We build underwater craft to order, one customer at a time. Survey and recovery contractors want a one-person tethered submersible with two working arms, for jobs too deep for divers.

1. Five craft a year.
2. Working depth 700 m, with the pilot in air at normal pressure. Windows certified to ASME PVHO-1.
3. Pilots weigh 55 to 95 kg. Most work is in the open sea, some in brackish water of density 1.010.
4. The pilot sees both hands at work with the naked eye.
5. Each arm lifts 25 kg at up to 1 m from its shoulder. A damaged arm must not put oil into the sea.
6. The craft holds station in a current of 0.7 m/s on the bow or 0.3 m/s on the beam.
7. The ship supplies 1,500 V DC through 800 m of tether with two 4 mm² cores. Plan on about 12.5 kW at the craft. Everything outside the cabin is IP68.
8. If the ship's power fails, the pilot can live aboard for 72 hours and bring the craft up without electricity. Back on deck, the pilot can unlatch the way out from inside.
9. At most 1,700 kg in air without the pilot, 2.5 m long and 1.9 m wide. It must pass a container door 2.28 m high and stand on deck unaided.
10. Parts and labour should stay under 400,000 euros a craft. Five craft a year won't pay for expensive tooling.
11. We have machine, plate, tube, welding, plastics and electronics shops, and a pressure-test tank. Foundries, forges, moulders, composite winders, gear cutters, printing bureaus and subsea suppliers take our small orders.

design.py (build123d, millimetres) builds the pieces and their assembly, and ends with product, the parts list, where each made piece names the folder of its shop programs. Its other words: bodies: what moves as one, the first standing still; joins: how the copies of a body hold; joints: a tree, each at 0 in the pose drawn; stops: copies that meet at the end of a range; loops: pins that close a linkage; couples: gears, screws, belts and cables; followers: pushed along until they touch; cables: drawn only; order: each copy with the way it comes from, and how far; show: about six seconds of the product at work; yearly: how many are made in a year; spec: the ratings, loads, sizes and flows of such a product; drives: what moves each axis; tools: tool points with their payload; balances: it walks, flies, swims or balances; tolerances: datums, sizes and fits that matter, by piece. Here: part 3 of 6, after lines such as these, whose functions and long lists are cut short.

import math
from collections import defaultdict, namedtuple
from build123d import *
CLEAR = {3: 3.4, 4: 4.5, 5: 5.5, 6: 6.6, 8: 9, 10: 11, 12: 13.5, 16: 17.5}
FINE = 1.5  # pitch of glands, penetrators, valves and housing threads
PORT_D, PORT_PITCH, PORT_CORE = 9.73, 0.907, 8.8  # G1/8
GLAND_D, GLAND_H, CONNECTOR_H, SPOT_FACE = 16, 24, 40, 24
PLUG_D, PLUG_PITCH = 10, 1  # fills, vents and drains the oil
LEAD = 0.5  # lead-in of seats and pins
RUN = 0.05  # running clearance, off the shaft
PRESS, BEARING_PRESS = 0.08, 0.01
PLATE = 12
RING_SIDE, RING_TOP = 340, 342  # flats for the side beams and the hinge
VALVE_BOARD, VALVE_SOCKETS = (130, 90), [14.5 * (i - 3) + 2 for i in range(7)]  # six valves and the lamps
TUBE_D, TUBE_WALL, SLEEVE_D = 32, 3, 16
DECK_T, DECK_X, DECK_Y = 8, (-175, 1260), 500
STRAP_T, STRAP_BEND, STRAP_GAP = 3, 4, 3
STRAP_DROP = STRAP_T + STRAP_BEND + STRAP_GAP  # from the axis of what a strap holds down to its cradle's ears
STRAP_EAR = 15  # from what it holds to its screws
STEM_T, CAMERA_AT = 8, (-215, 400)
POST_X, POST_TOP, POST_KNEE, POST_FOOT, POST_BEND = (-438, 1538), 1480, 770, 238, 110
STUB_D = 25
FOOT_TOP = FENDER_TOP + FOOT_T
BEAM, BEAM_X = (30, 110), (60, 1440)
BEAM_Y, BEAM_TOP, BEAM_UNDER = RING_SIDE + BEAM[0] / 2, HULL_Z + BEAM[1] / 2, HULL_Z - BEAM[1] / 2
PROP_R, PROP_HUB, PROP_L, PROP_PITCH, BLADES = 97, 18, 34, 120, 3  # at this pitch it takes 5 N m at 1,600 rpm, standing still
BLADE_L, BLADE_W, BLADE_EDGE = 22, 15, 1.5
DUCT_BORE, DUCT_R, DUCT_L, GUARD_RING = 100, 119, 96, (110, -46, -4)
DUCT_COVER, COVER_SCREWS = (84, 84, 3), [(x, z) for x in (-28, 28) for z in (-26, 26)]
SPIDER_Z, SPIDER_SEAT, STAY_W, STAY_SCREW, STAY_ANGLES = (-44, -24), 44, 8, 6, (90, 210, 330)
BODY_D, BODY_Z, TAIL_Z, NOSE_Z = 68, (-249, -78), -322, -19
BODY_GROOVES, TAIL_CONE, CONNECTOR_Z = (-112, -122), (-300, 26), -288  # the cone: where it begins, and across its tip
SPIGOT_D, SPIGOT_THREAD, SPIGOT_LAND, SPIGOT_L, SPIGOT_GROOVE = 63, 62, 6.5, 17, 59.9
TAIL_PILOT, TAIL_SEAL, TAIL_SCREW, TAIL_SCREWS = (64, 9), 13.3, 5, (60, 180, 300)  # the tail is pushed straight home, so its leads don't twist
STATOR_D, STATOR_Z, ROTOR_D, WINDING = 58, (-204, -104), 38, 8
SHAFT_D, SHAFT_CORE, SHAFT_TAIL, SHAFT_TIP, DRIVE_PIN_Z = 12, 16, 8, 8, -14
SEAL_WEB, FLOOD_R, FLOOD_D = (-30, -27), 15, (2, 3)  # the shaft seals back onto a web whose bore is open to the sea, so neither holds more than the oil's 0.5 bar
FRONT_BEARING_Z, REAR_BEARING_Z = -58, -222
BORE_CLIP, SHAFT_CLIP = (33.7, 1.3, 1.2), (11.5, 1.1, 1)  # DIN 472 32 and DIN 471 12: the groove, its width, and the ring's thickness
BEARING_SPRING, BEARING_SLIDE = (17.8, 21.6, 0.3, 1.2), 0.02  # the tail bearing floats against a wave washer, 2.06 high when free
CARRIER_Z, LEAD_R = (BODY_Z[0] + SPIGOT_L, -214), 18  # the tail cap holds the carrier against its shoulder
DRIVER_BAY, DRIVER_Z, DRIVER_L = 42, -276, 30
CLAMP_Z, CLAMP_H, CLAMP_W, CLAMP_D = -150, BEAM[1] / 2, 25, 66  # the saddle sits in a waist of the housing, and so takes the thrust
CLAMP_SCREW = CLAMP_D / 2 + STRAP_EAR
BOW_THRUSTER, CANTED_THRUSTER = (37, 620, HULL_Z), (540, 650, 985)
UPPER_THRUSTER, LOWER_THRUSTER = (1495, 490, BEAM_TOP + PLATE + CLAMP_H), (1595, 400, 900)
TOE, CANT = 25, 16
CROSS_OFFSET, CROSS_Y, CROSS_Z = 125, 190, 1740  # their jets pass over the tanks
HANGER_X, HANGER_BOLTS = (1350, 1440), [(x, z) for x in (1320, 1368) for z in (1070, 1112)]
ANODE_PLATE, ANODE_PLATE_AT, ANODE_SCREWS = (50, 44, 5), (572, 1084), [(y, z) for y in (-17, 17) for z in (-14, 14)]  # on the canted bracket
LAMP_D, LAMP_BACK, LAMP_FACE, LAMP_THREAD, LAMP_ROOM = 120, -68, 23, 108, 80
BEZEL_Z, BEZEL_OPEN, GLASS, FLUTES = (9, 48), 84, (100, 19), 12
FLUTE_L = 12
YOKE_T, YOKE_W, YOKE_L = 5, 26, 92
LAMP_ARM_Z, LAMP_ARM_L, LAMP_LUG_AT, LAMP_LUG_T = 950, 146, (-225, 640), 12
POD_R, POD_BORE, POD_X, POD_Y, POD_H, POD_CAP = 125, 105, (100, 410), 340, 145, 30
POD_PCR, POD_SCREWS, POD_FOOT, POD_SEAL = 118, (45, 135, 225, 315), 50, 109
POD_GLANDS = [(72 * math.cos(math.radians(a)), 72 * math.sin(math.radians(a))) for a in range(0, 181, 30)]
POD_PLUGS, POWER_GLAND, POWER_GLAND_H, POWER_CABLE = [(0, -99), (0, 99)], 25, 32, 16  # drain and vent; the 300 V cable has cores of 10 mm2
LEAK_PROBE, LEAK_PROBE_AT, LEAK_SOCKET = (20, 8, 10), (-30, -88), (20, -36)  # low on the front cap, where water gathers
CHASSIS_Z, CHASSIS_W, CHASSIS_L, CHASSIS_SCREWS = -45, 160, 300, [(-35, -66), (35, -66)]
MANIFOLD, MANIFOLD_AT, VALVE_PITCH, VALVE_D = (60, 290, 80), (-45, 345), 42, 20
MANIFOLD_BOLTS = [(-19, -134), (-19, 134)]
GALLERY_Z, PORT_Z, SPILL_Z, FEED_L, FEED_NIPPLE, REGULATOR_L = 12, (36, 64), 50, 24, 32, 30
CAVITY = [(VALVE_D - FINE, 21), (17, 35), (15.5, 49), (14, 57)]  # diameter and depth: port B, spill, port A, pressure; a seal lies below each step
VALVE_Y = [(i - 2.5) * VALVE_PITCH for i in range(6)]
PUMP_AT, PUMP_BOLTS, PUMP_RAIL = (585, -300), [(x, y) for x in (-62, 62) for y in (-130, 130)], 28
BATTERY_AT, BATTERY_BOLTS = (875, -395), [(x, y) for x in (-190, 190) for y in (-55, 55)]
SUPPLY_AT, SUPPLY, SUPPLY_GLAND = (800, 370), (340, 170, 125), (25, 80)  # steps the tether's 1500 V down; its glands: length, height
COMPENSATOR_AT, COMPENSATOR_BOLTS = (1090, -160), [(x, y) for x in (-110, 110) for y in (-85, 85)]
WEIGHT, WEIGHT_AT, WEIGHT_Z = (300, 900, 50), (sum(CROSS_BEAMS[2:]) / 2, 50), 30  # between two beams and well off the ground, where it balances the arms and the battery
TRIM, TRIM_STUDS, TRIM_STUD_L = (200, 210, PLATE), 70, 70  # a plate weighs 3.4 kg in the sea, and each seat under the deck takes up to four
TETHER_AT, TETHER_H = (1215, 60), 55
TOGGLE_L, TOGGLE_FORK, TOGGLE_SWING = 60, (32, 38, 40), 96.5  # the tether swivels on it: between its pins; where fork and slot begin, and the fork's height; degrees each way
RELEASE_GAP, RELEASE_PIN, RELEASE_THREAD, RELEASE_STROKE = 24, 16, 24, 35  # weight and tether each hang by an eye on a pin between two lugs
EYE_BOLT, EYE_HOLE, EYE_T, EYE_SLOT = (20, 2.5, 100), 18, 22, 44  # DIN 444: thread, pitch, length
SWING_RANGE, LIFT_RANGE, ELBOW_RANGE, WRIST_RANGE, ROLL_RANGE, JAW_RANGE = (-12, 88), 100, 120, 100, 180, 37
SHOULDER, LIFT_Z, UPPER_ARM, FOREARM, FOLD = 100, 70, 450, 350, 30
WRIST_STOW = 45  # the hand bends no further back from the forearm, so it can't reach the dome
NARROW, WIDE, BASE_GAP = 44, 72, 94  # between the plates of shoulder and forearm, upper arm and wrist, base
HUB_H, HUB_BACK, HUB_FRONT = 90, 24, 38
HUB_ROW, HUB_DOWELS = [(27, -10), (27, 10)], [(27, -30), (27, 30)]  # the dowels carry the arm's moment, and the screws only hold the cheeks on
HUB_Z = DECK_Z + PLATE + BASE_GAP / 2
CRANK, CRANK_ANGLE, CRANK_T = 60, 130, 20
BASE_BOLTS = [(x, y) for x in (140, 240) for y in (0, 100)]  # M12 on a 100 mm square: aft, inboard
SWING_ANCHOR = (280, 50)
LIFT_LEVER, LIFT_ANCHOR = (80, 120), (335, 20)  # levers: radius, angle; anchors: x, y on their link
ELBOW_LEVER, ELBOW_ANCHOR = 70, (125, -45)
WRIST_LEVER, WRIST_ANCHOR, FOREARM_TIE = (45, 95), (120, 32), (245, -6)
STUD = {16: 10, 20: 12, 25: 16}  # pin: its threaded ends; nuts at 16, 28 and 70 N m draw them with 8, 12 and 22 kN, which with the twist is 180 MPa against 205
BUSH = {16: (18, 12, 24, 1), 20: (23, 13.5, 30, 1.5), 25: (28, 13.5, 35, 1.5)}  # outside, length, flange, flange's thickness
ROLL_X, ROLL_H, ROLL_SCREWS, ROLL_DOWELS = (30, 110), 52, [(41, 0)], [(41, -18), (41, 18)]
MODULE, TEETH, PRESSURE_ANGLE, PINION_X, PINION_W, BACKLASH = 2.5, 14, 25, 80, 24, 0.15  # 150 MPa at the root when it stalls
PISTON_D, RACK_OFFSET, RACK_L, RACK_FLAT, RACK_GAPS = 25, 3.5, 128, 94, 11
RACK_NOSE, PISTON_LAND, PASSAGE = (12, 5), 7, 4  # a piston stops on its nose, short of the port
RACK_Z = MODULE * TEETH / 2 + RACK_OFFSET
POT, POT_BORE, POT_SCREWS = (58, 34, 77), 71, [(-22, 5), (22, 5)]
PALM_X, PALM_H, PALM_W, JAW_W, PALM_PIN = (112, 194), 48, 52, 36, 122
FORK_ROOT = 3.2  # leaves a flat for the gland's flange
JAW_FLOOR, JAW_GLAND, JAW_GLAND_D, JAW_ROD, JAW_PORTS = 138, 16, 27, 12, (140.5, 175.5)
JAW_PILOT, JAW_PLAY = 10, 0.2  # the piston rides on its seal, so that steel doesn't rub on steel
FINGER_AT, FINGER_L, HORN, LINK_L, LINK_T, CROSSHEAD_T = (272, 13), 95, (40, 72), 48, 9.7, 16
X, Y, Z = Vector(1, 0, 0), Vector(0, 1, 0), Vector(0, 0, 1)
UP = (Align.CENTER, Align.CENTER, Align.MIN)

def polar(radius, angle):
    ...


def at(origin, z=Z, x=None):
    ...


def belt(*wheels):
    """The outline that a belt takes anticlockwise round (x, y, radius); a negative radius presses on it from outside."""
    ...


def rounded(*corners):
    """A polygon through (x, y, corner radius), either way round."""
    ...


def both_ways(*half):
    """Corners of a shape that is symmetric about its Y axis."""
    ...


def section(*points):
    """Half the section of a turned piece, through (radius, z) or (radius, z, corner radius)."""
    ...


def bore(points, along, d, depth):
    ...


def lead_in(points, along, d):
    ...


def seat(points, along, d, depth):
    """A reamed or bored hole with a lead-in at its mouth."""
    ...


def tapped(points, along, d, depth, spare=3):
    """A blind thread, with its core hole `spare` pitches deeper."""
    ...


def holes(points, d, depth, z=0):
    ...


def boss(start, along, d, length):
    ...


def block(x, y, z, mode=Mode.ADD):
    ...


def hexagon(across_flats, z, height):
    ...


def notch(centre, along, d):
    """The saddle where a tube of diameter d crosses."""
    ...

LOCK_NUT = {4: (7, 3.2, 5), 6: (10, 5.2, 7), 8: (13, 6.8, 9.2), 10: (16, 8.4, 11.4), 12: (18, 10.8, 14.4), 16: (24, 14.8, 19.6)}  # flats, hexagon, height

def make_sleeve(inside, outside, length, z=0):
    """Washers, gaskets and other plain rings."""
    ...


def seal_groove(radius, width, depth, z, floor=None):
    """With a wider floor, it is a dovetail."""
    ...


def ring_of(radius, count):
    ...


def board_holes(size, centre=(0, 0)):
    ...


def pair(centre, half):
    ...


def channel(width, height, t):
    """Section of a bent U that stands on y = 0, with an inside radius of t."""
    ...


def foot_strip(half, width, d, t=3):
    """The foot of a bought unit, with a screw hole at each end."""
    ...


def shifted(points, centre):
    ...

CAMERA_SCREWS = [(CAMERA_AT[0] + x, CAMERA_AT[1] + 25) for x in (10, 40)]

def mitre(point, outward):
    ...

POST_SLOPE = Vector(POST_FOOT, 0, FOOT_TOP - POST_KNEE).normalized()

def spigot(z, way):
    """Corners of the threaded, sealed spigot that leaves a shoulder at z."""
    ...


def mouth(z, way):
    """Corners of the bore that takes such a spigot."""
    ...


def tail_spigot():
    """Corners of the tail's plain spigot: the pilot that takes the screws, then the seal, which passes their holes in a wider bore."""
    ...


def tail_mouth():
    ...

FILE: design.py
def make_thruster_housing():
    r, outside = STATOR_D / 2, BODY_D / 2
    recess = lambda z, width, floor: [(outside, z - width / 2), (floor, z - width / 2), (floor, z + width / 2), (outside, z + width / 2)]
    waists = recess(CLAMP_Z, CLAMP_W + 0.4, CLAMP_D / 2) + [corner for z in sorted(BODY_GROOVES) for corner in recess(z, 2, outside - 0.8)]
    with BuildPart() as part:
        revolve(section((outside, BODY_Z[0]), *waists, (outside, BODY_Z[1]), *mouth(BODY_Z[1], -1), (r, STATOR_Z[0]), (r - 1.5, STATOR_Z[0]), (r - 1.5, CARRIER_Z[1]), (r, CARRIER_Z[1]), *tail_mouth()[::-1]))
        for angle in TAIL_SCREWS:
            bore([(0, 0, BODY_Z[0] + TAIL_SCREW)], polar(1, angle), CLEAR[4], BODY_D)
    return part.part


def make_thruster_nose():
    r, back, shoulder, race = (SPIDER_SEAT + PRESS) / 2, BODY_Z[1] - SPIGOT_L, FRONT_BEARING_Z + 16, (32 - BEARING_PRESS) / 2
    groove, clip, (inner, outer) = BORE_CLIP[0] / 2, FRONT_BEARING_Z - BORE_CLIP[1], SEAL_WEB
    with BuildPart() as part:
        revolve(section((11 + LEAD, NOSE_Z), (r - 2, NOSE_Z), (r, NOSE_Z - 4), (r, SPIDER_Z[0]), (26, SPIDER_Z[0]), (BODY_D / 2, -68), (BODY_D / 2, BODY_Z[1]), *spigot(BODY_Z[1], -1),
                        (25, back), (25, -70), (17, -63), (race, -62), (race, clip), (groove, clip), (groove, FRONT_BEARING_Z), (race, FRONT_BEARING_Z), (race, shoulder),
                        (13.5, shoulder), (13.5, -38), (11 + LEAD, -38), (11, -37), (11, inner), (7, inner), (7, outer), (11, outer), (11, NOSE_Z - 1)))
        bore([(-SPIDER_SEAT, 0, sum(SEAL_WEB) / 2)], X, FLOOD_D[0], 2 * SPIDER_SEAT)
        bore([(*p, NOSE_Z) for p in pair((0, 0), FLOOD_R)], -Z, FLOOD_D[1], NOSE_Z - inner + 1)
    return part.part


CONNECTOR_R, TAIL_ROOM = BODY_D / 2 - 2.5, CONNECTOR_Z - 10


def make_thruster_tail():
    """The driver's bay, a socket for the cable at the side, and the oil plug at the tip."""
    core = (PLUG_D - PLUG_PITCH) / 2
    with BuildPart() as part:
        revolve(section((PLUG_D / 2, TAIL_Z), (TAIL_CONE[1] / 2, TAIL_Z), (BODY_D / 2, TAIL_CONE[0] - 4, 8), (BODY_D / 2, BODY_Z[0]), *tail_spigot(), (DRIVER_BAY / 2, BODY_Z[0] + SPIGOT_L), (DRIVER_BAY / 2, DRIVER_Z),
                        (GLAND_D / 2, DRIVER_Z), (GLAND_D / 2, TAIL_ROOM), (core, TAIL_ROOM), (core, TAIL_Z + 12), (PLUG_D / 2, TAIL_Z + 12)))
        for d, floor in ((SPOT_FACE, CONNECTOR_R), (GLAND_D, CONNECTOR_R - 14), (GLAND_D - FINE, 2)):
            bore([(floor, 0, CONNECTOR_Z)], X, d, BODY_D)
        for angle in TAIL_SCREWS:
            tapped([(*polar(TAIL_PILOT[0] / 2, angle), BODY_Z[0] + TAIL_SCREW)], polar(-1, angle), 4, 7.2, spare=2)  # its floor keeps the sea from the driver's bay
    return part.part


def make_bearing_carrier():
    r, race, floor, (back, front) = (STATOR_D + PRESS) / 2, (22 + BEARING_SLIDE) / 2, REAR_BEARING_Z - BEARING_SPRING[3], CARRIER_Z
    with BuildPart() as part:
        revolve(section((8.5, back), (r, back), (r, front - LEAD), (r - LEAD, front), (race + LEAD, front), (race, front - LEAD), (race, floor), (8.5, floor)))
        holes(pair((0, 0), LEAD_R), 8, front - back, back)  # for the motor's leads and the oil
    return part.part


def make_thruster_shaft():
    r, tail, shoulder, clip = SHAFT_D / 2, SHAFT_TAIL / 2, REAR_BEARING_Z + 7, FRONT_BEARING_Z + 16
    groove = [(r, clip + SHAFT_CLIP[1]), (SHAFT_CLIP[0] / 2, clip + SHAFT_CLIP[1]), (SHAFT_CLIP[0] / 2, clip), (r, clip)]
    with BuildPart() as part:
        revolve(section((0, SHAFT_TIP), (r - 0.8, SHAFT_TIP), (r, SHAFT_TIP - 2), *groove, (r, FRONT_BEARING_Z), (SHAFT_CORE / 2, FRONT_BEARING_Z), (SHAFT_CORE / 2, shoulder + 3), (6, shoulder),
                        (tail, shoulder), (tail, REAR_BEARING_Z + LEAD), (tail - LEAD, REAR_BEARING_Z), (0, REAR_BEARING_Z)))
        tapped([(0, 0, SHAFT_TIP)], -Z, 5, 12)
        bore([(-r - 1, 0, DRIVE_PIN_Z)], X, 4, SHAFT_D + 2)
    return part.part


def make_stator():
    r, gap, (back, front) = STATOR_D / 2 - 0.02, ROTOR_D / 2 + 0.5, STATOR_Z
    with BuildPart() as part:
        revolve(section((gap, back), (gap + 1, back - WINDING), (r - 2.5, back - WINDING), (r - 2.5, back), (r, back), (r, front), (r - 2.5, front), (r - 2.5, front + WINDING), (gap + 1, front + WINDING), (gap, front)))
    return part.part

def make_rotor():
    return make_sleeve(SHAFT_CORE + 0.04, ROTOR_D, STATOR_Z[1] - STATOR_Z[0], STATOR_Z[0])


def make_shaft_seal():
    with BuildPart() as part:
        revolve(section((11, 0), (11, 7), (7.5, 7), (SHAFT_D / 2, 2), (7.6, 0.4), (8, 5), (9.6, 5), (9.6, 0)))
    return part.part


def make_thruster_driver():
    with BuildPart() as part:
        boss((0, 0, DRIVER_Z), Z, DRIVER_BAY - 0.2, DRIVER_L)  # potted power stage, on the cap that cools it
        bore([(0, 0, DRIVER_Z)], Z, GLAND_D, 8)
        boss((0, 0, DRIVER_Z + DRIVER_L), Z, 18, 12)  # link capacitor
        holes([(0, -5), (0, 5)], 5, DRIVER_L + 12, DRIVER_Z)  # for the oil
    return part.part


def make_propeller():
    twist = 360 * BLADE_L / PROP_PITCH
    with BuildSketch(Plane.XY.offset(-BLADE_L / 2)) as root:
        Rectangle(PROP_R + 5, BLADE_W, align=(Align.MIN, Align.CENTER))
        Circle(PROP_R, mode=Mode.INTERSECT)
        Circle(PROP_HUB - 3, mode=Mode.SUBTRACT)
    with BuildPart() as blade:
        add(Solid.extrude_linear_with_rotation(root.sketch.face(), (0, 0, 0), (0, 0, BLADE_L), twist))
        for angle in (-90, twist + 90):  # blunt edges
            mitre(polar(BLADE_EDGE, angle), polar(1, angle))
    with BuildPart() as part:
        revolve(section((0, -PROP_L / 2 - 1), (PROP_HUB, -PROP_L / 2 - 1), (PROP_HUB, PROP_L / 2 + 1), (9, PROP_L / 2 + 5), (0, PROP_L / 2 + 5)))
        with PolarLocations(0, BLADES):
            add(blade.part)
        holes([(0, 0)], SHAFT_D + 0.2, SHAFT_TIP + 1 + PROP_L, -PROP_L)
        holes([(0, 0)], CLEAR[5], PROP_L)
        block((-12.3, 12.3), (-2.1, 2.1), (-PROP_L, DRIVE_PIN_Z + 2), Mode.SUBTRACT)  # takes the drive pin
    return part.part


STAY_Z = sum(SPIDER_Z) / 2
STAY_SCREWS = [a + k * STAY_SCREW for a in STAY_ANGLES for k in (-1, 1)]


def make_spider():
    r = DUCT_BORE - 0.1
    with BuildPart() as part:
        with BuildSketch(Plane.XY.offset(SPIDER_Z[0])) as plan:
            with PolarLocations(0, 3, STAY_ANGLES[0]):
                add(rounded((0, -STAY_W / 2, 0), (r - 13, -STAY_W / 2, 5), (r - 13, -17, 2), (r + 5, -17, 0), (r + 5, 17, 0), (r - 13, 17, 2), (r - 13, STAY_W / 2, 5), (0, STAY_W / 2, 0)))
            Circle(r, mode=Mode.INTERSECT)
            Circle(SPIDER_SEAT / 2 + 6)
            fillet([v for v in plan.vertices() if abs(math.hypot(v.X, v.Y) - SPIDER_SEAT / 2 - 6) < 0.01 and abs(v.Y) > 1], 5)
        extrude(amount=SPIDER_Z[1] - SPIDER_Z[0])
        seat([(0, 0, SPIDER_Z[0])], Z, SPIDER_SEAT, SPIDER_Z[1] - SPIDER_Z[0])
        for angle in STAY_SCREWS:
            tapped([(*polar(r, angle), STAY_Z)], polar(-1, angle), 4, 9.5)
    return part.part


def shroud(seat_r, *corners):
    with BuildPart() as part:
        revolve(section(*corners))
        for angle in STAY_SCREWS:
            bore([(*polar(DUCT_BORE - 1, angle), STAY_Z)], polar(1, angle), CLEAR[4], 30)
            bore([(*polar(seat_r, angle), STAY_Z)], polar(1, angle), 8, 10)
    return part.part


DUCT_SEAT, RING_SEAT = DUCT_R - 5, GUARD_RING[0] - 4


def make_duct():
    half = DUCT_L / 2
    with BuildPart() as part:
        add(shroud(DUCT_SEAT, (DUCT_BORE, -half, 4), (DUCT_R, -half, 9), (DUCT_R, 5, 150), (DUCT_R - 7, half, 2), (DUCT_BORE + 5, half, 2), (DUCT_BORE, 20, 40)))
        with BuildSketch(Plane.XY.offset(-DUCT_COVER[1] / 2)):  # flat pad for the cover
            with Locations((0, -DUCT_R - 1)):
                Rectangle(DUCT_COVER[0], DUCT_R / 2, align=(Align.CENTER, Align.MIN))
            Circle(DUCT_BORE + 8, mode=Mode.SUBTRACT)
        extrude(amount=DUCT_COVER[1])
        bore([(x, -DUCT_R - 1, z) for x, z in COVER_SCREWS], Y, 3.4, 12)  # for thread-forming screws
    return part.part


def make_duct_cover():
    with BuildPart() as part:
        with BuildSketch():
            RectangleRounded(*DUCT_COVER[:2], 4)
        extrude(amount=DUCT_COVER[2])
        holes(COVER_SCREWS, CLEAR[4], DUCT_COVER[2])
    return part.part


def make_guard_ring():
    r, front, back = GUARD_RING
    return shroud(RING_SEAT, (DUCT_BORE, front, 2), (r, front, 4), (r, back, 4), (DUCT_BORE, back, 2))


def make_thruster_saddle():
    """X is across and Y up from the thruster's axis."""
    half = CLAMP_SCREW + 9
    with BuildPart() as part:
        with BuildSketch():
            add(rounded(*both_ways((half, -CLAMP_H, 2), (half, -STRAP_DROP, 2))))
            Circle(CLAMP_D / 2, mode=Mode.SUBTRACT)
        extrude(amount=CLAMP_W / 2, both=True)
        for y, way in ((-STRAP_DROP, -Y), (-CLAMP_H, Y)):
            tapped([(s * CLAMP_SCREW, y, 0) for s in (-1, 1)], way, 6, 14)
    return part.part


def clamp_holes(centre, flow):
    """The two screws of a thruster's saddle, in the plane of its bracket; flow is the thruster's heading there."""
    (x, y), (u, v) = polar(CLAMP_Z, flow), polar(CLAMP_SCREW, flow + 90)
    return [(centre[0] + x + s * u, centre[1] + y + s * v) for s in (-1, 1)]


def bracket(screws, *outline):
    with BuildPart() as part:
        extrude(belt(*outline), PLATE / 2, both=True)
        holes(screws, CLEAR[6], PLATE, -PLATE / 2)
    return part.part


def make_bow_bracket():
    """X aft, Y outboard."""
    inner, outer = clamp_holes(BOW_THRUSTER, TOE)
    return bracket([inner, outer], (75, RING_SIDE + 10, 6), (140, RING_SIDE + 10, 6), (140, 385, 6), (10, 560, -60), (*outer, 16), (-92, 495, 16), (10, 385, -20))


def make_canted_bracket():
    """X outboard, Y up."""
    inner, outer = clamp_holes(CANTED_THRUSTER[1:], CANT - 90)
    corner = (ANODE_PLATE_AT[0] + ANODE_PLATE[0] / 2, ANODE_PLATE_AT[1] - ANODE_PLATE[1] / 2)
    with BuildPart() as part:
        add(bracket([inner, outer], (RING_SIDE + BEAM[0], BEAM_UNDER + 10, 0), (*corner, 4), (*outer, 18), (RING_SIDE + BEAM[0], BEAM_TOP - 10, 0)))
        holes(shifted(ANODE_SCREWS, ANODE_PLATE_AT), 5, PLATE, -PLATE / 2)
    return part.part


def make_anode_plate():
    with BuildPart() as part:
        with BuildSketch():
            RectangleRounded(*ANODE_PLATE[:2], 4)
        extrude(amount=ANODE_PLATE[2])
        holes(ANODE_SCREWS, CLEAR[5], ANODE_PLATE[2])
    return part.part


def make_upper_bracket():
    inner, outer = clamp_holes(UPPER_THRUSTER, 0)
    return bracket([inner, outer], (inner[0] - 40, RING_SIDE + 10, 6), (inner[0] + 40, RING_SIDE + 10, 6), (*outer, 18))


HANGER_Y, HANGER_LOW = RING_SIDE + BEAM[0] + PLATE, LOWER_THRUSTER[2] - CLAMP_H - PLATE


def make_lower_bracket():
    inner, outer = clamp_holes(LOWER_THRUSTER, -TOE)
    return bracket([inner, outer], (HANGER_X[0] + 25, HANGER_Y, 0), (HANGER_X[1] - 15, HANGER_Y, 0), (inner[0] + 6, inner[1], 18), (*outer, 18))


def make_hanger():
    """X aft, Y up."""
    a, b = HANGER_X
    with BuildPart() as part:
        extrude(rounded((a + 15, HANGER_LOW - 8, 5), (b - 5, HANGER_LOW - 8, 5), (b - 12, BEAM_TOP - 12, 5), (a - 70, BEAM_TOP - 12, 5), (a - 70, BEAM_UNDER, 5), (a + 15, BEAM_UNDER, 12)), PLATE / 2, both=True)
        holes(HANGER_BOLTS, CLEAR[8], PLATE, -PLATE / 2)
    return part.part


def make_cross_bracket():
    """X runs from the thruster's axis to the bridge."""
    return bracket(pair((0, 0), CLAMP_SCREW), (CROSS_OFFSET, -30, 0), (CROSS_OFFSET, 30, 0), (-CLAMP_SCREW, 0, 15))


# ---------------------------------------------------------------- lamp
LAMP_SEAL = 46


def make_lamp_body():
    r, thread, step = LAMP_D / 2, LAMP_THREAD / 2, BEZEL_Z[0] - 0.5
    with BuildPart() as part:
        revolve(section((GLAND_D / 2, LAMP_BACK), (r, LAMP_BACK, 46), (r, step), (thread - 1.3, step), (thread - 1.3, step + 3.15), (thread, step + 3.15), (thread, LAMP_FACE - 1), (thread - 1, LAMP_FACE),
                        (LAMP_ROOM / 2, LAMP_FACE), (LAMP_ROOM / 2, -20), (20, -50), (GLAND_D / 2, -50)))
        seal_groove(LAMP_SEAL, 4, 2.3, LAMP_FACE)
        for s in (-1, 1):
            tapped([(s * r, 0, 0)], X * -s, 8, 13)
    return part.part


def make_lamp_bezel():
    r, thread, lip = LAMP_D / 2, LAMP_THREAD / 2, LAMP_FACE + GLASS[1]
    with BuildPart() as part:
        revolve(section((thread, BEZEL_Z[0]), (r, BEZEL_Z[0]), (r, BEZEL_Z[1], 4), (BEZEL_OPEN / 2, BEZEL_Z[1]), (BEZEL_OPEN / 2, lip), (GLASS[0] / 2 + 1, lip), (GLASS[0] / 2 + 1, LAMP_FACE + 4.15),
                        (thread + 0.3, LAMP_FACE + 4.15), (thread + 0.3, LAMP_FACE + 1), (thread, LAMP_FACE + 1)))
        holes(ring_of(r + 3, FLUTES), 14, FLUTE_L, BEZEL_Z[1] - FLUTE_L)  # grip
    return part.part


def make_lamp_glass():
    with BuildPart() as part:
        boss((0, 0, LAMP_FACE), Z, *GLASS)
    return part.part


def make_lamp_reflector():
    r, rim = LAMP_ROOM / 2 - 0.2, LAMP_FACE - 0.2
    with BuildPart() as part:
        revolve(section((0, -42), (12, -42), (12, -25), (r - 8, -8), (r, 14), (r, rim), (r - 2, rim), (r - 6, 8), (r - 16, -6), (8, -14), (8, 10, 6), (0, 10)))
    return part.part


def make_lamp_yoke():
    """X runs through the trunnions, Y from the base to them."""
    with BuildPart() as part:
        with Locations((0, -YOKE_L)):
            add(extrude(channel(LAMP_D + 2 * YOKE_T, YOKE_L + YOKE_W / 2, YOKE_T), YOKE_W / 2, both=True, mode=Mode.PRIVATE))
        bore([(-LAMP_D, 0, 0)], X, CLEAR[8], 2 * LAMP_D)
        bore([(0, -YOKE_L, 0)], Y, CLEAR[10], YOKE_T)
    return part.part


def make_wing_knob():
    with BuildPart() as part:
        boss((0, 0, -16), Z, 8, 16)
        boss((0, 0, 0), Z, 16, 10)
        with BuildSketch(Plane.XY.offset(10)):
            SlotOverall(38, 12)
            SlotOverall(38, 12, rotation=90)
        extrude(amount=9)
    return part.part


def make_lamp_arm():
    with BuildPart() as part:
        boss((0, 0, 8), Z, STUB_D, LAMP_ARM_L - 8)
        notch((0, 0, 0), X, TUBE_D)
        tapped([(0, 0, LAMP_ARM_L)], -Z, 10, 16)
    return part.part


def make_lamp_lug():
    on_post = [Vector(POST_X[0] + POST_FOOT, 0, FOOT_TOP) - POST_SLOPE * k for k in (120, 65)]
    with BuildPart() as part:
        extrude(belt(*[(p.X, p.Z, 8) for p in on_post], (*LAMP_LUG_AT, 18)), LAMP_LUG_T / 2, both=True)
        holes([LAMP_LUG_AT], 10, LAMP_LUG_T, -LAMP_LUG_T / 2)
    return part.part


# ---------------------------------------------------------------- equipment on the deck
POD_L = POD_X[1] - POD_X[0]


def make_pod_tube():
    with BuildPart() as part:
        add(make_sleeve(2 * POD_BORE, 2 * POD_R, POD_L))
        for z, way in ((0, Z), (POD_L, -Z)):
            tapped([(*polar(POD_PCR, a), z) for a in POD_SCREWS], way, 6, 14)
    return part.part


def make_pod_cap():
    """Its sealing face lies on z = 0, with Y up; it stands on its flat foot."""
    with BuildPart() as part:
        extrude(belt((0, 0, POD_R + 2), (-POD_FOOT - 14, 6 - POD_H, 6), (POD_FOOT + 14, 6 - POD_H, 6)), -POD_CAP)
        seal_groove(POD_SEAL, 4.2, 2.3, 0)
        holes([polar(POD_PCR, a) for a in POD_SCREWS], CLEAR[6], POD_CAP, -POD_CAP)
        for points, d in ((POD_GLANDS, GLAND_D), ([(0, 0)], POWER_GLAND), (POD_PLUGS, PLUG_D)):
            holes(points, d, POD_CAP, -POD_CAP)
        tapped([(*p, 0) for p in CHASSIS_SCREWS], -Z, 5, 12)
        tapped([(s * POD_FOOT, -POD_H, -POD_CAP / 2) for s in (-1, 1)], Y, 8, 16)
    return part.part


CHASSIS_T, CHASSIS_LIP, CHASSIS_TAB = 3, 32, 100
BOARD_AT, TERMINALS_AT, POWER_AT, POWER_FEET = (85, 0), (185, 0), (255, 0), 55
CHASSIS_HOLES = {3: board_holes(VALVE_BOARD, BOARD_AT), CLEAR[4]: [(x, s * POWER_FEET) for x in (TERMINALS_AT[0], POWER_AT[0]) for s in (-1, 1)]}


def make_pod_chassis():
    """A shelf with its top on z = 0, and a tab bent down for the front cap."""
    t = CHASSIS_T
    with BuildPart() as part:
        extrude(Plane.XZ * rounded((0, -CHASSIS_LIP, 0), (t, -CHASSIS_LIP, 0), (t, -t, t), (12, -t, 0), (12, 0, 0), (0, 0, 2 * t)).face(), CHASSIS_TAB / 2, both=True)
        block((12, CHASSIS_L), (-CHASSIS_W / 2, CHASSIS_W / 2), (-t, 0))
        bore([(0, y, z - CHASSIS_Z) for y, z in CHASSIS_SCREWS], X, CLEAR[5], t)
        for d, points in CHASSIS_HOLES.items():
            holes(points, d, t, -t)
    return part.part


def make_leak_probe():
    with BuildPart() as part:
        Box(*LEAK_PROBE, align=UP)
    return part.part


def make_power_unit(length, width, height):
    """Contactor, converter or fused terminal rail, as a block on its foot."""
    with BuildPart() as part:
        foot_strip(POWER_FEET, width, CLEAR[4])
        block((-length / 2, length / 2), (-width / 2, width / 2), (3, height))
    return part.part


MANIFOLD_PORTS = [(y, z) for y in VALVE_Y for z in PORT_Z]  # y, z on the front face


def make_manifold():
    """Six stepped four-way cavities on one pressure gallery; each has two ports forward to the arm, and spills aft to the sea."""
    w, l, h = MANIFOLD
    with BuildPart() as part:
        Box(w, l, h, align=UP)
        holes(MANIFOLD_BOLTS, CLEAR[8], h)
        for d, depth in ((VALVE_D, 10), *CAVITY, (8, h - GALLERY_Z)):
            bore([(0, y, h) for y in VALVE_Y], -Z, d, depth)
        for (_, step), (d, _) in zip(CAVITY, CAVITY[1:]):
            lead_in([(0, y, h - step) for y in VALVE_Y], -Z, d)
        for d, depth in ((PORT_D, 9), (PORT_CORE, 12), (5, w / 2)):
            bore([(-w / 2, *p) for p in MANIFOLD_PORTS], X, d, depth)
        bore([(0, y, SPILL_Z) for y in VALVE_Y], X, 6, w / 2)
        bore([(0, -l / 2, GALLERY_Z)], Y, GLAND_D - FINE, l)
        for s in (-1, 1):
            bore([(0, s * l / 2, GALLERY_Z)], Y * -s, GLAND_D, 14)
    return part.part


def make_valve():
    with BuildPart() as part:
        boss((0, 0, 0), -Z, 12, CAVITY[-1][1] - 1)  # sleeve with the ports
        for (_, step), (d, _) in zip(CAVITY, CAVITY[1:]):
            boss((0, 0, -step - 1), -Z, d - RUN, 4.5)  # land with its O-ring
        boss((0, 0, -9), Z, VALVE_D, 9)
        hexagon(27, 0, 9)
        boss((0, 0, 9), Z, 36, 78)  # two potted coils
        boss((0, 0, 87), Z, 14, 8)
    return part.part


def make_flow_regulator():
    """Screwed into a port; the hose is crimped into its other end."""
    with BuildPart() as part:
        boss((0, 0, 0), -Z, PORT_D, 6)
        hexagon(14, 0, 12)
        revolve(section((0, 12), (8, 12), (8, 21), (5.5, 21), (5.5, REGULATOR_L), (0, REGULATOR_L)))  # collar that sets the flow
        bore([(0, 0, REGULATOR_L)], -Z, 6, 8)
        holes([(0, 0)], PASSAGE, REGULATOR_L + 6, -6)
    return part.part


def base_plate(bolts):
    length, width = (2 * max(p[i] for p in bolts) + 30 for i in (0, 1))
    Box(length, width, DECK_T, align=UP)
    holes(bolts, CLEAR[8], DECK_T)


PUMP_H = 66


def make_pump_rail():
    with BuildPart() as part:
        Box(PUMP_RAIL, 2 * PUMP_BOLTS[1][1] + PUMP_RAIL, PUMP_RAIL, align=UP)
        holes([(0, y) for _, y in PUMP_BOLTS[:2]], CLEAR[8], PUMP_RAIL)
    return part.part


def make_pump():
    with BuildPart() as part:
        with Locations(at((0, 0, PUMP_H), -Y)):
            add(revolve(section((0, -140), (44, -140, 6), (44, -60), (54, -60), (54, 130, 8), (34, 130), (34, 124), (26, 124), (26, 142, 4), (0, 142)), mode=Mode.PRIVATE))
        boss((0, 100, PUMP_H), Z, 46, 105)  # inlet filter
        boss((0, 100, PUMP_H), X, 24, 70)  # relief valve
        block((-28, 28), (-110, 50), (DECK_T, PUMP_H))
        base_plate(PUMP_BOLTS)
    return part.part


def make_emergency_battery():
    with BuildPart() as part:
        base_plate(BATTERY_BOLTS)
        with BuildSketch(Plane.XY.offset(DECK_T)):
            RectangleRounded(340, 170, 15)
        extrude(amount=125)
        with BuildSketch(Plane.XY.offset(100)):
            RectangleRounded(352, 182, 20)
        extrude(amount=12)  # rim of the lid
        block((-12, 12), (-93, 93), (DECK_T + 10, 118))  # its two clasps
    return part.part


def make_main_converter():
    length, width, height = SUPPLY
    with BuildPart() as part:
        base_plate(BATTERY_BOLTS)
        with BuildSketch(Plane.XY.offset(DECK_T)):
            RectangleRounded(length, width, 15)
        extrude(amount=height)
        boss((-length / 2 - SUPPLY_GLAND[0], 0, SUPPLY_GLAND[1]), X, 28, length + 2 * SUPPLY_GLAND[0])
    return part.part


def make_compensator():
    with BuildPart() as part:
        base_plate(COMPENSATOR_BOLTS)
        block((-80, 80), (-50, 50), (DECK_T, 100))
        with Locations(at((0, 0, 175), X)):
            add(revolve(section((0, -150), (100, -150, 25), (100, -12), (108, -12), (108, 12), (100, 12), (100, 150, 25), (0, 150)), mode=Mode.PRIVATE))
    return part.part


def make_drop_weight():
    with BuildPart() as part:
        Box(*WEIGHT, align=UP)
        holes([(0, 0)], EYE_BOLT[0], WEIGHT[2])
    return part.part


def make_trim_weight():
    with BuildPart() as part:
        with BuildSketch():
            RectangleRounded(*TRIM[:2], 15)
        extrude(amount=TRIM[2])
        holes(pair((0, 0), TRIM_STUDS), PLATE, TRIM[2])
    return part.part


def make_eye_bolt():
    """Y up from its eye. It falls with the weight, so its thread never has to turn in the sea."""
    d, _, length = EYE_BOLT
    with BuildPart() as part:
        boss((0, 0, -EYE_T / 2), Z, 2 * d, EYE_T)
        boss((0, 0, 0), -Y, d, length)
        holes([(0, 0)], EYE_HOLE, EYE_T, -EYE_T / 2)
    return part.part


RELEASE_FACE = RELEASE_GAP / 2 + PLATE
RELEASE_PORT = (0, 24, RELEASE_FACE + 18)


def make_release():
    """The barrel of a pin puller, along Z from the middle of the eye. A spring and the sea push its pin home; oil from the cabin draws it back."""
    with BuildPart() as part:
        boss((0, 0, RELEASE_GAP / 2), Z, RELEASE_THREAD, PLATE)
        hexagon(36, RELEASE_FACE, 9)
        boss((0, 0, RELEASE_FACE), Z, 34, 95)
        boss((0, 0, RELEASE_PORT[2]), Y, 13, RELEASE_PORT[1])
        holes([(0, 0)], 25, RELEASE_STROKE + PISTON_L, RELEASE_FACE + 6)
        holes([(0, 0)], RELEASE_PIN, RELEASE_FACE + 6)
    return part.part


def make_release_pin():
    r, tip, piston = (RELEASE_PIN - RUN) / 2, RELEASE_GAP / 2 - RELEASE_STROKE, RELEASE_FACE + 6
    with BuildPart() as part:
        revolve(section((0, tip), (r - 1, tip), (r, tip + 1), (r, piston), ((25 - RUN) / 2, piston), ((25 - RUN) / 2, piston + PISTON_L), (0, piston + PISTON_L)))
    return part.part


def deck_lug(d):
    with BuildPart() as part:
        extrude(belt((-70, 0, 0), (35, 0, 0), (0, TETHER_H, 26)), PLATE / 2, both=True)
        holes([(0, TETHER_H)], d, PLATE, -PLATE / 2)
    return part.part


def make_tether_lug():
    """Takes the tip of a release pin, the weight's as well."""
    return deck_lug(RELEASE_PIN + 0.5)


def make_release_lug():
    return deck_lug(RELEASE_THREAD)


def make_tether_toggle():
    """Z runs along the release pin, and the fork's pin along Y. Its eye is so loose that the lugs take a side pull, and the pin is never wrung."""
    root, slot, height = TOGGLE_FORK
    with BuildPart() as part:
        extrude(belt((0, 0, height / 2), (root, -height / 2, 0), (root, height / 2, 0)), EYE_T / 2, both=True)
        extrude(Plane.XZ * belt((root, -16, 0), (TOGGLE_L, 0, 16), (root, 16, 0)).face(), height / 2, both=True)
        block((slot, 2 * TOGGLE_L), (-EYE_T / 2 - 0.5, EYE_T / 2 + 0.5), (-16, 16), Mode.SUBTRACT)
        holes([(0, 0)], EYE_HOLE, EYE_T, -EYE_T / 2)
        bore([(TOGGLE_L, -height / 2, 0)], Y, RELEASE_PIN + 0.1, height)
    return part.part


TETHER_PLUG = (60, 0, 75)


def make_termination():
    """An eye on a potted cone that grips the tether's armour, and a plug that pulls apart when it leaves; X runs along the tether."""
    x, _, z = TETHER_PLUG
    with BuildPart() as part:
        extrude(belt((0, 0, 20), (50, -20, 0), (50, 20, 0)), EYE_T / 2, both=True)
        with Locations(at((50, 0, 0), X)):
            add(revolve(section((0, 0), (30, 0), (30, 70), (12, 190), (0, 190)), mode=Mode.PRIVATE))
        block((x, x + 50), (-16, 16), (0, z))
        boss(TETHER_PLUG, X, 40, 50)
        holes([(0, 0)], RELEASE_PIN + 0.1, EYE_T, -EYE_T / 2)
    return part.part


def make_anode():
    with BuildPart() as part:
        revolve(section((0, -DECK_T), (4, -DECK_T), (4, 0), (22, 0), (18, 22, 5), (0, 22)))
    return part.part


def make_camera():
    """X aft and Y up from the front edge of its ear, which lies on the stem plate."""
    with BuildPart() as part:
        with Locations(at((-25, -40, 0), X)):
            add(revolve(section((0, 3), (26, 3), (26, 0), (38, 0, 6), (38, 35), (32, 38), (32, 130, 6), (0, 130)), mode=Mode.PRIVATE))
        block((0, 50), (-12, 36), (STEM_T / 2, STEM_T / 2 + 6))
        holes([(x - CAMERA_AT[0], z - CAMERA_AT[1]) for x, z in CAMERA_SCREWS], CLEAR[6], STEM_T + 6)
    return part.part


# ---------------------------------------------------------------- arm
def tie_pin(d, span):
    """A journal between two plates: each end has a pilot for its plate and a thread for a lock nut."""
    r, pilot, half = (d - RUN) / 2, STUD[d] / 2 - 0.01, span / 2
    tip = half + PLATE + LOCK_NUT[STUD[d]][2] + 2
    end = [(r, half - LEAD), (r - LEAD, half), (pilot, half), (pilot, tip - 1.5), (pilot - 1.5, tip), (0, tip)]
    with BuildPart() as part:
        revolve(section(*end, *[(x, -z) for x, z in end[::-1]]))
    return part.part


def make_short_pin():
    return tie_pin(16, NARROW)


def make_long_pin():
    return tie_pin(16, WIDE)


def make_anchor_pin():
    return tie_pin(16, BASE_GAP)


def make_elbow_pin():
    return tie_pin(20, WIDE)


def make_lift_pin():
    return tie_pin(25, WIDE)


def make_swing_pin():
    return tie_pin(25, BASE_GAP)


def link_plate(outline, seats, screws=(), screw=8):
    """The pilots of the pins have no countersink, which would take away from the shoulders' bearing."""
    with BuildPart() as part:
        extrude(outline, PLATE / 2, both=True)
        for x, y, d in seats:
            (bore if d in STUD.values() else seat)([(x, y, PLATE / 2)], -Z, d, PLATE)
        if screws:
            holes(screws, CLEAR[screw], PLATE, -PLATE / 2)
    return part.part


def make_base_plate():
    """X aft and Y inboard from the swing axis."""
    outline = belt((0, 0, 30), (70, -118, -100), (*BASE_BOLTS[2], 18), (*SWING_ANCHOR, 20), (*BASE_BOLTS[3], 18), (*BASE_BOLTS[1], 18))
    hose_way = belt((150, SWING_ANCHOR[1], 14), (245, SWING_ANCHOR[1], 14))
    return link_plate(outline - hose_way, [(0, 0, STUD[25]), (*SWING_ANCHOR, STUD[16])], BASE_BOLTS, 12)


def make_base_sleeve():
    with BuildPart() as part:
        add(make_sleeve(13, 25, BASE_GAP))
        chamfer(part.edges().filter_by(GeomType.CIRCLE).group_by(SortBy.RADIUS)[-1], LEAD)
    return part.part


def make_shoulder_hub():
    """Turns on the swing pin, along Z; X runs out along the arm."""
    half = NARROW / 2
    with BuildPart() as part:
        body = rounded((HUB_FRONT, -half, 2), (HUB_FRONT, half, 2), (-HUB_BACK, half, 18), (-HUB_BACK, -half, 18))
        extrude(body, HUB_H / 2, both=True)
        with BuildSketch() as crank:
            add(body)
            add(belt((0, 0, 19), (*polar(CRANK, CRANK_ANGLE), 15)))
            roots = [crank.vertices().sort_by_distance(p)[0] for p in ((5, half), (-HUB_BACK, 0))]
            fillet(roots, 8)
        extrude(amount=CRANK_T / 2, both=True)
        seat([(0, 0, HUB_H / 2)], -Z, BUSH[25][0], HUB_H)
        lead_in([(0, 0, -HUB_H / 2)], Z, BUSH[25][0])
        seat([(*polar(CRANK, CRANK_ANGLE), CRANK_T / 2)], -Z, BUSH[16][0], CRANK_T)
        bore([(x, -half, z) for x, z in HUB_ROW], Y, 10, NARROW)
        seat([(x, -half, z) for x, z in HUB_DOWELS], Y, 10, NARROW)
    return part.part


def make_crank_bush():
    """Plain polymer sleeve that the swing cylinder's clevis screw turns in; the clevis keeps it from either side"""
    with BuildPart() as part:
        add(make_sleeve(16, BUSH[16][0], CRANK_T, -CRANK_T / 2))
        chamfer(part.edges().filter_by(GeomType.CIRCLE).group_by(SortBy.RADIUS)[-1], 0.4)
    return part.part


LIFT_LUG = (SHOULDER + polar(*LIFT_LEVER)[0], LIFT_Z + polar(*LIFT_LEVER)[1])


def make_shoulder_cheek():
    """X runs out from the swing axis, Y is the height above the runners."""
    screws, dowels = (shifted(row, (0, HUB_Z)) for row in (HUB_ROW, HUB_DOWELS))
    outline = belt((*dowels[0], 11), (SHOULDER, LIFT_Z, 28), (*LIFT_LUG, 19), (*dowels[1], 11))
    return link_plate(outline, [(SHOULDER, LIFT_Z, BUSH[25][0]), (*LIFT_LUG, STUD[16]), *[(*p, 10) for p in dowels]], screws, 10)


def make_upper_arm_plate():
    outline = belt((0, 0, 30), (*ELBOW_ANCHOR, 18), (360, -140, -120), (UPPER_ARM, 0, 27), (*LIFT_ANCHOR, 18), (100, 224, -200))
    return link_plate(outline, [(0, 0, STUD[25]), (UPPER_ARM, 0, STUD[20]), (*ELBOW_ANCHOR, STUD[16]), (*LIFT_ANCHOR, STUD[16])])


def make_forearm_plate():
    outline = belt((0, 0, 27), (*FOREARM_TIE, 20), (FOREARM, 0, 22), (300, 76, -60), (*WRIST_ANCHOR, 17))
    return link_plate(outline, [(0, 0, BUSH[20][0]), (FOREARM, 0, BUSH[16][0]), *[(*p, STUD[16]) for p in ((ELBOW_LEVER, 0), WRIST_ANCHOR, FOREARM_TIE)]])


def make_wrist_cheek():
    outline = belt((0, 0, 20), (*ROLL_DOWELS[0], 9), (*ROLL_DOWELS[1], 9), (*polar(*WRIST_LEVER), 15))
    return link_plate(outline, [(0, 0, STUD[16]), (*polar(*WRIST_LEVER), STUD[16]), *[(*p, 8) for p in ROLL_DOWELS]], ROLL_SCREWS)


ROLL_BORE, ROLL_FRONT = 41, PINION_X + PINION_W / 2 + 2
ROLL_REAR = PINION_X - PINION_W / 2 - 0.5


def make_roll_block():
    with BuildPart() as part:
        block(ROLL_X, (-ROLL_H / 2, ROLL_H / 2), (-WIDE / 2, WIDE / 2))
        seat([(ROLL_X[0], 0, 0)], X, ROLL_BORE + 1, ROLL_REAR - ROLL_X[0])
        bore([(ROLL_X[0], 0, 0)], X, ROLL_BORE, ROLL_FRONT - ROLL_X[0])
        bore([(ROLL_X[0], 0, 0)], X, BUSH[25][0], ROLL_X[1] - ROLL_X[0])
        bore([(PINION_X, -ROLL_H / 2, RACK_Z)], Y, PISTON_D, ROLL_H)
        for s in (-1, 1):
            tapped([(PINION_X + x, s * ROLL_H / 2, RACK_Z + z) for x, z in POT_SCREWS], Y * -s, 6, 15)
            tapped([(x, y, s * WIDE / 2) for x, y in ROLL_SCREWS], Z * -s, 8, 10)
            seat([(x, y, s * WIDE / 2) for x, y in ROLL_DOWELS], Z * -s, 8, 14)
    return part.part


def make_roll_bearing():
    r = (ROLL_BORE + 1 + PRESS) / 2
    with BuildPart() as part:
        revolve(section((8, -16), (r, -16), (r, -LEAD), (r - LEAD, 0), (8 + LEAD, 0), (8, -LEAD)))
    return part.part


def gear_outline():
    """Involute teeth of the pinion, one of them on the X axis."""
    pitch, pressure = MODULE * TEETH / 2, math.radians(PRESSURE_ANGLE)
    base, root, tip = pitch * math.cos(pressure), pitch - 1.25 * MODULE, pitch + MODULE
    involute = lambda a: math.tan(a) - a
    half = lambda r: math.degrees((math.pi * MODULE / 2 - BACKLASH) / (2 * pitch) + involute(pressure) - involute(math.acos(min(base / r, 1))))
    flank = [base + (tip - base) * k / 4 for k in range(5)]
    with BuildSketch(mode=Mode.PRIVATE) as sketch:
        with BuildLine():
            for a in (360 / TEETH * i for i in range(TEETH)):
                for s in (-1, 1):
                    Line(polar(root, a + s * half(base)), polar(base, a + s * half(base)))
                    Spline(*[polar(r, a + s * half(r)) for r in flank])
                RadiusArc(polar(tip, a - half(tip)), polar(tip, a + half(tip)), -tip)
                RadiusArc(polar(root, a + half(base)), polar(root, a + 360 / TEETH - half(base)), -root)
        make_face()
    return sketch.sketch


PINION_ENDS = (ROLL_REAR - 16, PALM_PIN + 9)


def pinion_blank(radius):
    rear, front, (a, b) = (16 - RUN) / 2, (25 - RUN) / 2, (PINION_X - PINION_W / 2, PINION_X + PINION_W / 2)
    return section((0, PINION_ENDS[0]), (rear - LEAD, PINION_ENDS[0]), (rear, PINION_ENDS[0] + LEAD), (rear, a), (radius, a), (radius, b), (front, b), (front, PINION_ENDS[1] - LEAD), (front - LEAD, PINION_ENDS[1]), (0, PINION_ENDS[1]))


def make_pinion():
    with BuildPart() as part:
        revolve(pinion_blank(14))
        extrude(Plane.XY.offset(PINION_X - PINION_W / 2) * gear_outline().face(), PINION_W, dir=Z)
        bore([(-15, 0, PALM_PIN)], X, 6, 30)
    return part.part


PISTON_SEAL, PISTON_GROOVE = 6, (21.9, 2.65)  # O-ring 21.5 x 2


def piston_groove(z, play=RUN):
    floor, (r, half) = PISTON_GROOVE[0] / 2, ((PISTON_D - play) / 2, PISTON_GROOVE[1] / 2)
    return [(r, z - half), (floor, z - half), (floor, z + half), (r, z + half)]


def rack_blank():
    r, half = (PISTON_D - RUN) / 2, RACK_L / 2
    nose, tip = RACK_NOSE[0] / 2, half + RACK_NOSE[1]
    end = [*piston_groove(half - PISTON_SEAL), (r, half - LEAD), (r - LEAD, half), (nose, half), (nose, tip), (0, tip)]
    return section(*end, *[(x, -z) for x, z in end[::-1]])

def make_rack():
    """A piston at each end; its teeth point to X, with a gap in the middle."""
    slope, tip, root = math.tan(math.radians(PRESSURE_ANGLE)), RACK_OFFSET + MODULE, RACK_OFFSET - 1.25 * MODULE
    gap = lambda x: (math.pi * MODULE / 2 + BACKLASH) / 2 + (x - RACK_OFFSET) * slope
    with BuildPart() as part:
        revolve(rack_blank())
        block((tip, PISTON_D), (-PISTON_D, PISTON_D), (-RACK_FLAT / 2, RACK_FLAT / 2), Mode.SUBTRACT)
        with BuildSketch(Plane.XZ):
            with GridLocations(1, math.pi * MODULE, 1, RACK_GAPS):
                Polygon((root, -gap(root)), (tip, -gap(tip)), (tip, gap(tip)), (root, gap(root)), align=None)
        extrude(amount=PISTON_D, both=True, mode=Mode.SUBTRACT)
    return part.part


def port(point, along, depth):
    """G1/8, with its passage."""
    bore([point], along, PORT_D, 7)
    bore([point], along, PORT_CORE, 9)
    bore([point], along, PASSAGE, depth)


POT_PORT = (POT[0] / 2, -7.5, POT_BORE - 2.5)


def make_roll_cylinder():
    """One end of the rack's cylinder; its mouth lies on z = 0."""
    with BuildPart() as part:
        with BuildSketch():
            RectangleRounded(POT[0], POT[1], 4)
        extrude(amount=POT[2])
        seat([(0, 0, 0)], Z, PISTON_D, POT_BORE)
        holes(POT_SCREWS, CLEAR[6], POT[2])
        port(POT_PORT, -X, POT[0] / 2)
    return part.part


def palm_outline(root=FORK_ROOT):
    end = FINGER_AT[0] + 13
    half = [(PALM_X[0], PALM_W / 2, 3), (end, PALM_W / 2, 1), (end, JAW_W / 2, 0), (PALM_X[1], JAW_W / 2, root)]
    return rounded(*[(x, -y, r) for x, y, r in half], *half[::-1]).face()


def make_palm():
    """The jaw's cylinder, with a fork for the fingers."""
    with BuildPart() as part:
        extrude(Plane.XZ * palm_outline(), PALM_H / 2, both=True)
        seat([(PALM_X[0], 0, 0)], X, 25, PINION_ENDS[1] + 1 - PALM_X[0])
        for d, depth in ((PISTON_D - LEAD, PALM_X[1] - JAW_FLOOR), (PISTON_D, PALM_X[1] - JAW_FLOOR - 1), (JAW_GLAND_D - FINE, 11.3), (JAW_GLAND_D, 9)):
            bore([(PALM_X[1], 0, 0)], -X, d, depth)
        holes([(PALM_PIN, 0)], 6, PALM_W, -PALM_W / 2)
        holes([(FINGER_AT[0], s * FINGER_AT[1]) for s in (-1, 1)], 10, PALM_W, -PALM_W / 2)
        holes([(CROSSHEAD_X, 0)], 6.5, PALM_W, -PALM_W / 2)  # passes the crosshead's pin
        for x in JAW_PORTS:
            port((x, PALM_H / 2, 0), -Y, PALM_H / 2)
    return part.part


HORN_AT = (FINGER_AT[0] + polar(*HORN)[0], FINGER_AT[1] + polar(*HORN)[1])
CROSSHEAD_X = HORN_AT[0] - LINK_L
PISTON_X = (PALM_X[1] - JAW_GLAND - 13, PALM_X[1] - JAW_GLAND - 1)  # with the jaw shut
PISTON_LANDS = [(sum(PISTON_X) + k * PISTON_LAND) / 2 for k in (-1, 1)]


def make_jaw_gland():
    r, face, nose = JAW_GLAND_D / 2, PALM_X[1], (PISTON_D - RUN) / 2
    with BuildPart() as part:
        revolve(section((JAW_ROD / 2, face - JAW_GLAND), (nose - LEAD, face - JAW_GLAND), (nose, face - JAW_GLAND + LEAD), *piston_groove(face - JAW_GLAND + 3), (nose, face - 9), (r, face - 8),
                        (r, face - 2.5), (r - 1.2, face - 2.5), (r - 1.2, face), (14.5, face), (14.5, face + 5), (JAW_ROD / 2, face + 5),
                        (JAW_ROD / 2, face + 1), (7.55, face + 1), (7.55, face - 1.65), (JAW_ROD / 2, face - 1.65)))
        bore([(*p, face + 5) for p in pair((0, 0), 11)], -Z, 3, 3)  # for a pin spanner
    return part.part


def make_jaw_rod():
    r, rod, pilot = (PISTON_D - JAW_PLAY) / 2, (JAW_ROD - RUN) / 2, (JAW_PILOT - RUN) / 2
    shoulder, tip = (CROSSHEAD_X + k * CROSSHEAD_T / 2 for k in (-1, 1))
    nose, (back, front) = r - 2.5, PISTON_LANDS
    with BuildPart() as part:
        revolve(section((0, PISTON_X[0]), (nose, PISTON_X[0]), (nose, back), (r - LEAD, back), (r, back + LEAD), *piston_groove(sum(PISTON_X) / 2, JAW_PLAY), (r, front), (nose, front), (nose, PISTON_X[1]),
                        (rod, PISTON_X[1]), (rod, shoulder - 0.3), (rod - 0.3, shoulder), (pilot, shoulder), (pilot, tip - LEAD), (pilot - LEAD, tip), (0, tip)))
        bore([(-JAW_ROD, 0, CROSSHEAD_X)], X, 4, 2 * JAW_ROD)
    return part.part


def make_crosshead():
    """Slid onto the rod's pilot inside the palm's fork, and pinned through the palm."""
    with BuildPart() as part:
        with BuildSketch():
            SlotCenterToCenter(2 * HORN_AT[1], CROSSHEAD_T, rotation=90)
        extrude(amount=(JAW_W - 1) / 2, both=True)
        holes([(0, s * HORN_AT[1]) for s in (-1, 1)], 8, JAW_W, -JAW_W / 2)
        bore([(-CROSSHEAD_T / 2, 0, 0)], X, JAW_PILOT, CROSSHEAD_T)
        holes([(0, 0)], 4, JAW_W, -JAW_W / 2)
    return part.part


def make_finger():
    """From its pivot; its tip meets the other finger's in the middle of the hand."""
    inner = -FINGER_AT[1]
    with BuildPart() as part:
        extrude(belt((0, 0, 12), (30, inner + 5, 4), (55, inner - 14, -24), (FINGER_L - 14, inner + 4, 4), (FINGER_L - 4, inner + 4, 4), (FINGER_L - 22, 6, 16), (*polar(*HORN), 10)), (JAW_W - 1) / 2, both=True)
        seat([(0, 0, (JAW_W - 1) / 2)], -Z, 10.1, JAW_W)
        holes([polar(*HORN)], 8, JAW_W, -JAW_W / 2)
    return part.part


def make_jaw_link():
    with BuildPart() as part:
        extrude(belt((0, 0, 9), (LINK_L, 0, 9)), LINK_T)
        seat([(0, 0, LINK_T), (LINK_L, 0, LINK_T)], -Z, 10, LINK_T)
    return part.part


def distance(a, b):
    return math.hypot(a[0] - b[0], a[1] - b[1])


def stroke_ends(anchor, lever, angles):
    """Shortest and longest pin distance of a cylinder; the anchor is measured from the lever's pivot."""
    return sorted(distance(anchor, polar(lever, a)) for a in angles)


CYLINDERS = {  # bore, rod, width of the base eye, width of the rod's eye, pin distances, side of the ports
    "Swing": (32, 16, BASE_GAP - 2, 40, stroke_ends(SWING_ANCHOR, CRANK, [180 - CRANK_ANGLE + a for a in SWING_RANGE]), Z),
    "Lift": (40, 20, WIDE - 2, NARROW - 2, stroke_ends(LIFT_ANCHOR, LIFT_LEVER[0], [LIFT_LEVER[1] - 90, LIFT_LEVER[1] - 90 + LIFT_RANGE]), -Y),
    "Elbow": (32, 16, WIDE - 2, NARROW - 2, stroke_ends((ELBOW_ANCHOR[0] - UPPER_ARM, ELBOW_ANCHOR[1]), ELBOW_LEVER, [FOLD - 180, FOLD - 180 + ELBOW_RANGE]), -Y),
    "Wrist": (25, 12, NARROW - 2, NARROW - 2, stroke_ends((WRIST_ANCHOR[0] - FOREARM, WRIST_ANCHOR[1]), WRIST_LEVER[0], [WRIST_LEVER[1] + WRIST_STOW, WRIST_LEVER[1] + WRIST_STOW - WRIST_RANGE]), Y),
}
EYE_D, BARREL_START, PISTON_L = 26, 22, 20


def barrel_sizes(name):
    """Outside radius, front end, and where the two ports lie."""
    bore_d, _, _, _, (closed, _), _ = CYLINDERS[name]
    front = round(closed - (55 if name == "Swing" else 38))
    return bore_d / 2 + 4, front, (BARREL_START + 16, {"Elbow": BARREL_START + 46, "Wrist": front - 14}.get(name, front - 45))


def make_barrel(name):
    """From its base pin, along X."""
    bore_d, rod, width, _, (closed, opened), ports = CYLINDERS[name]
    r, front, port_x = barrel_sizes(name)
    with BuildPart() as part:
        boss((0, 0, -width / 2), Z, EYE_D, width)
        block((0, BARREL_START), (-10, 10), (-12, 12))
        boss((BARREL_START, 0, 0), X, 2 * r, front - BARREL_START)
        for x in port_x:
            boss((x, 0, 0), ports, 13, r + 7)
        bore([(BARREL_START + 7, 0, 0)], X, bore_d, opened - closed + PISTON_L + 2)
        bore([(BARREL_START + 7, 0, 0)], X, rod + RUN, front)
        holes([(0, 0)], 16, width, -width / 2)
    return part.part


def make_piston_rod(name):
    """From its pin, back along X."""
    bore_d, rod, _, width, (closed, _), _ = CYLINDERS[name]
    tail = BARREL_START + 8 - closed
    with BuildPart() as part:
        boss((tail, 0, 0), X, bore_d - RUN, PISTON_L)
        boss((tail, 0, 0), X, rod, -tail)
        if name == "Swing":
            extrude(belt((0, 0, EYE_D / 2), (-50, 11, 0), (-50, -11, 0)), width / 2, both=True)
            block((-42, EYE_D), (-EYE_D, EYE_D), (-CRANK_T / 2 - 0.5, CRANK_T / 2 + 0.5), Mode.SUBTRACT)
        else:
            boss((0, 0, -width / 2), Z, EYE_D, width)
        holes([(0, 0)], 16, width, -width / 2)
    return part.part


# ---------------------------------------------------------------- where each copy goes, and in which order
PLACES, BODIES = defaultdict(list), defaultdict(list, frame=[])
JOINS, JOINTS, LOOPS, COUPLES, FOLLOWERS, STOPS, DRIVES, TOOLS = ([] for _ in range(8))


def place(piece, where, body="frame"):
    PLACES[piece].append(where)
    BODIES[body].append(f"{piece}-{len(PLACES[piece])}")
    return BODIES[body][-1]


def join(kind, first, *others):
    JOINS.extend([first, other, kind] for other in others)


def put(copies, way=None, travel=0, *moves):
    """A step of the assembly; more moves follow the first on the way out."""
    step = {"put": [copies] if isinstance(copies, str) else list(copies)}
    if moves:
        return step | {"path": [tuple(m) for m in (way * travel, *moves)]}
    return step | {"from": tuple(way), "travel": travel} if way else step


def group(name, steps):
    return {"group": name, "steps": steps}


def joint(name, kind, on, moves, where, axis, span=None, **more):
    JOINTS.append({"name": name, "type": kind, "on": on, "moves": moves, "at": tuple(where), "axis": tuple(axis), **({"range": span} if span else {}), **more})


def upright(origin, z):
    return at(origin, z, Z.cross(Vector(z)))


def point(where, *local):
    return (where * Pos(*local)).position


def heading(where, local):
    return point(where, *local) - where.position


def screws(d, length, points, out, where=Location(), body="frame", via=()):
    """Socket screws whose heads bear at the points and face out; those without a lock nut are set with thread locker."""
    return put([place(f"Screw M{d}x{length}", where * at(p, out), body) for p in points], heading(where, out), length + 2, *via)


def nuts(d, points, out, where=Location(), body="frame"):
    return put([place(f"Nut M{d}", where * at(p, out), body) for p in points], heading(where, out), 2 * d + 2)


def strapped(piece, where, radius, held, via=(), comb=None):
    """A strap over what it holds, and the two screws that draw it down."""
    band = place(piece, where)
    join("clamp", band, held)
    steps = [put(band, heading(where, Y), radius + 12)]
    if comb:
        join("weld", band, comb)
        steps = [group(band, [put(band), put(comb, Z, 10)]), put(f"@{band}", Z, radius + 12)]
    return steps + [screws(6, 16, [(s * (radius + STRAP_EAR), -STRAP_BEND, 0) for s in (-1, 1)], Y, where, via=via)]


THRUSTERS, TAILS = {}, {}
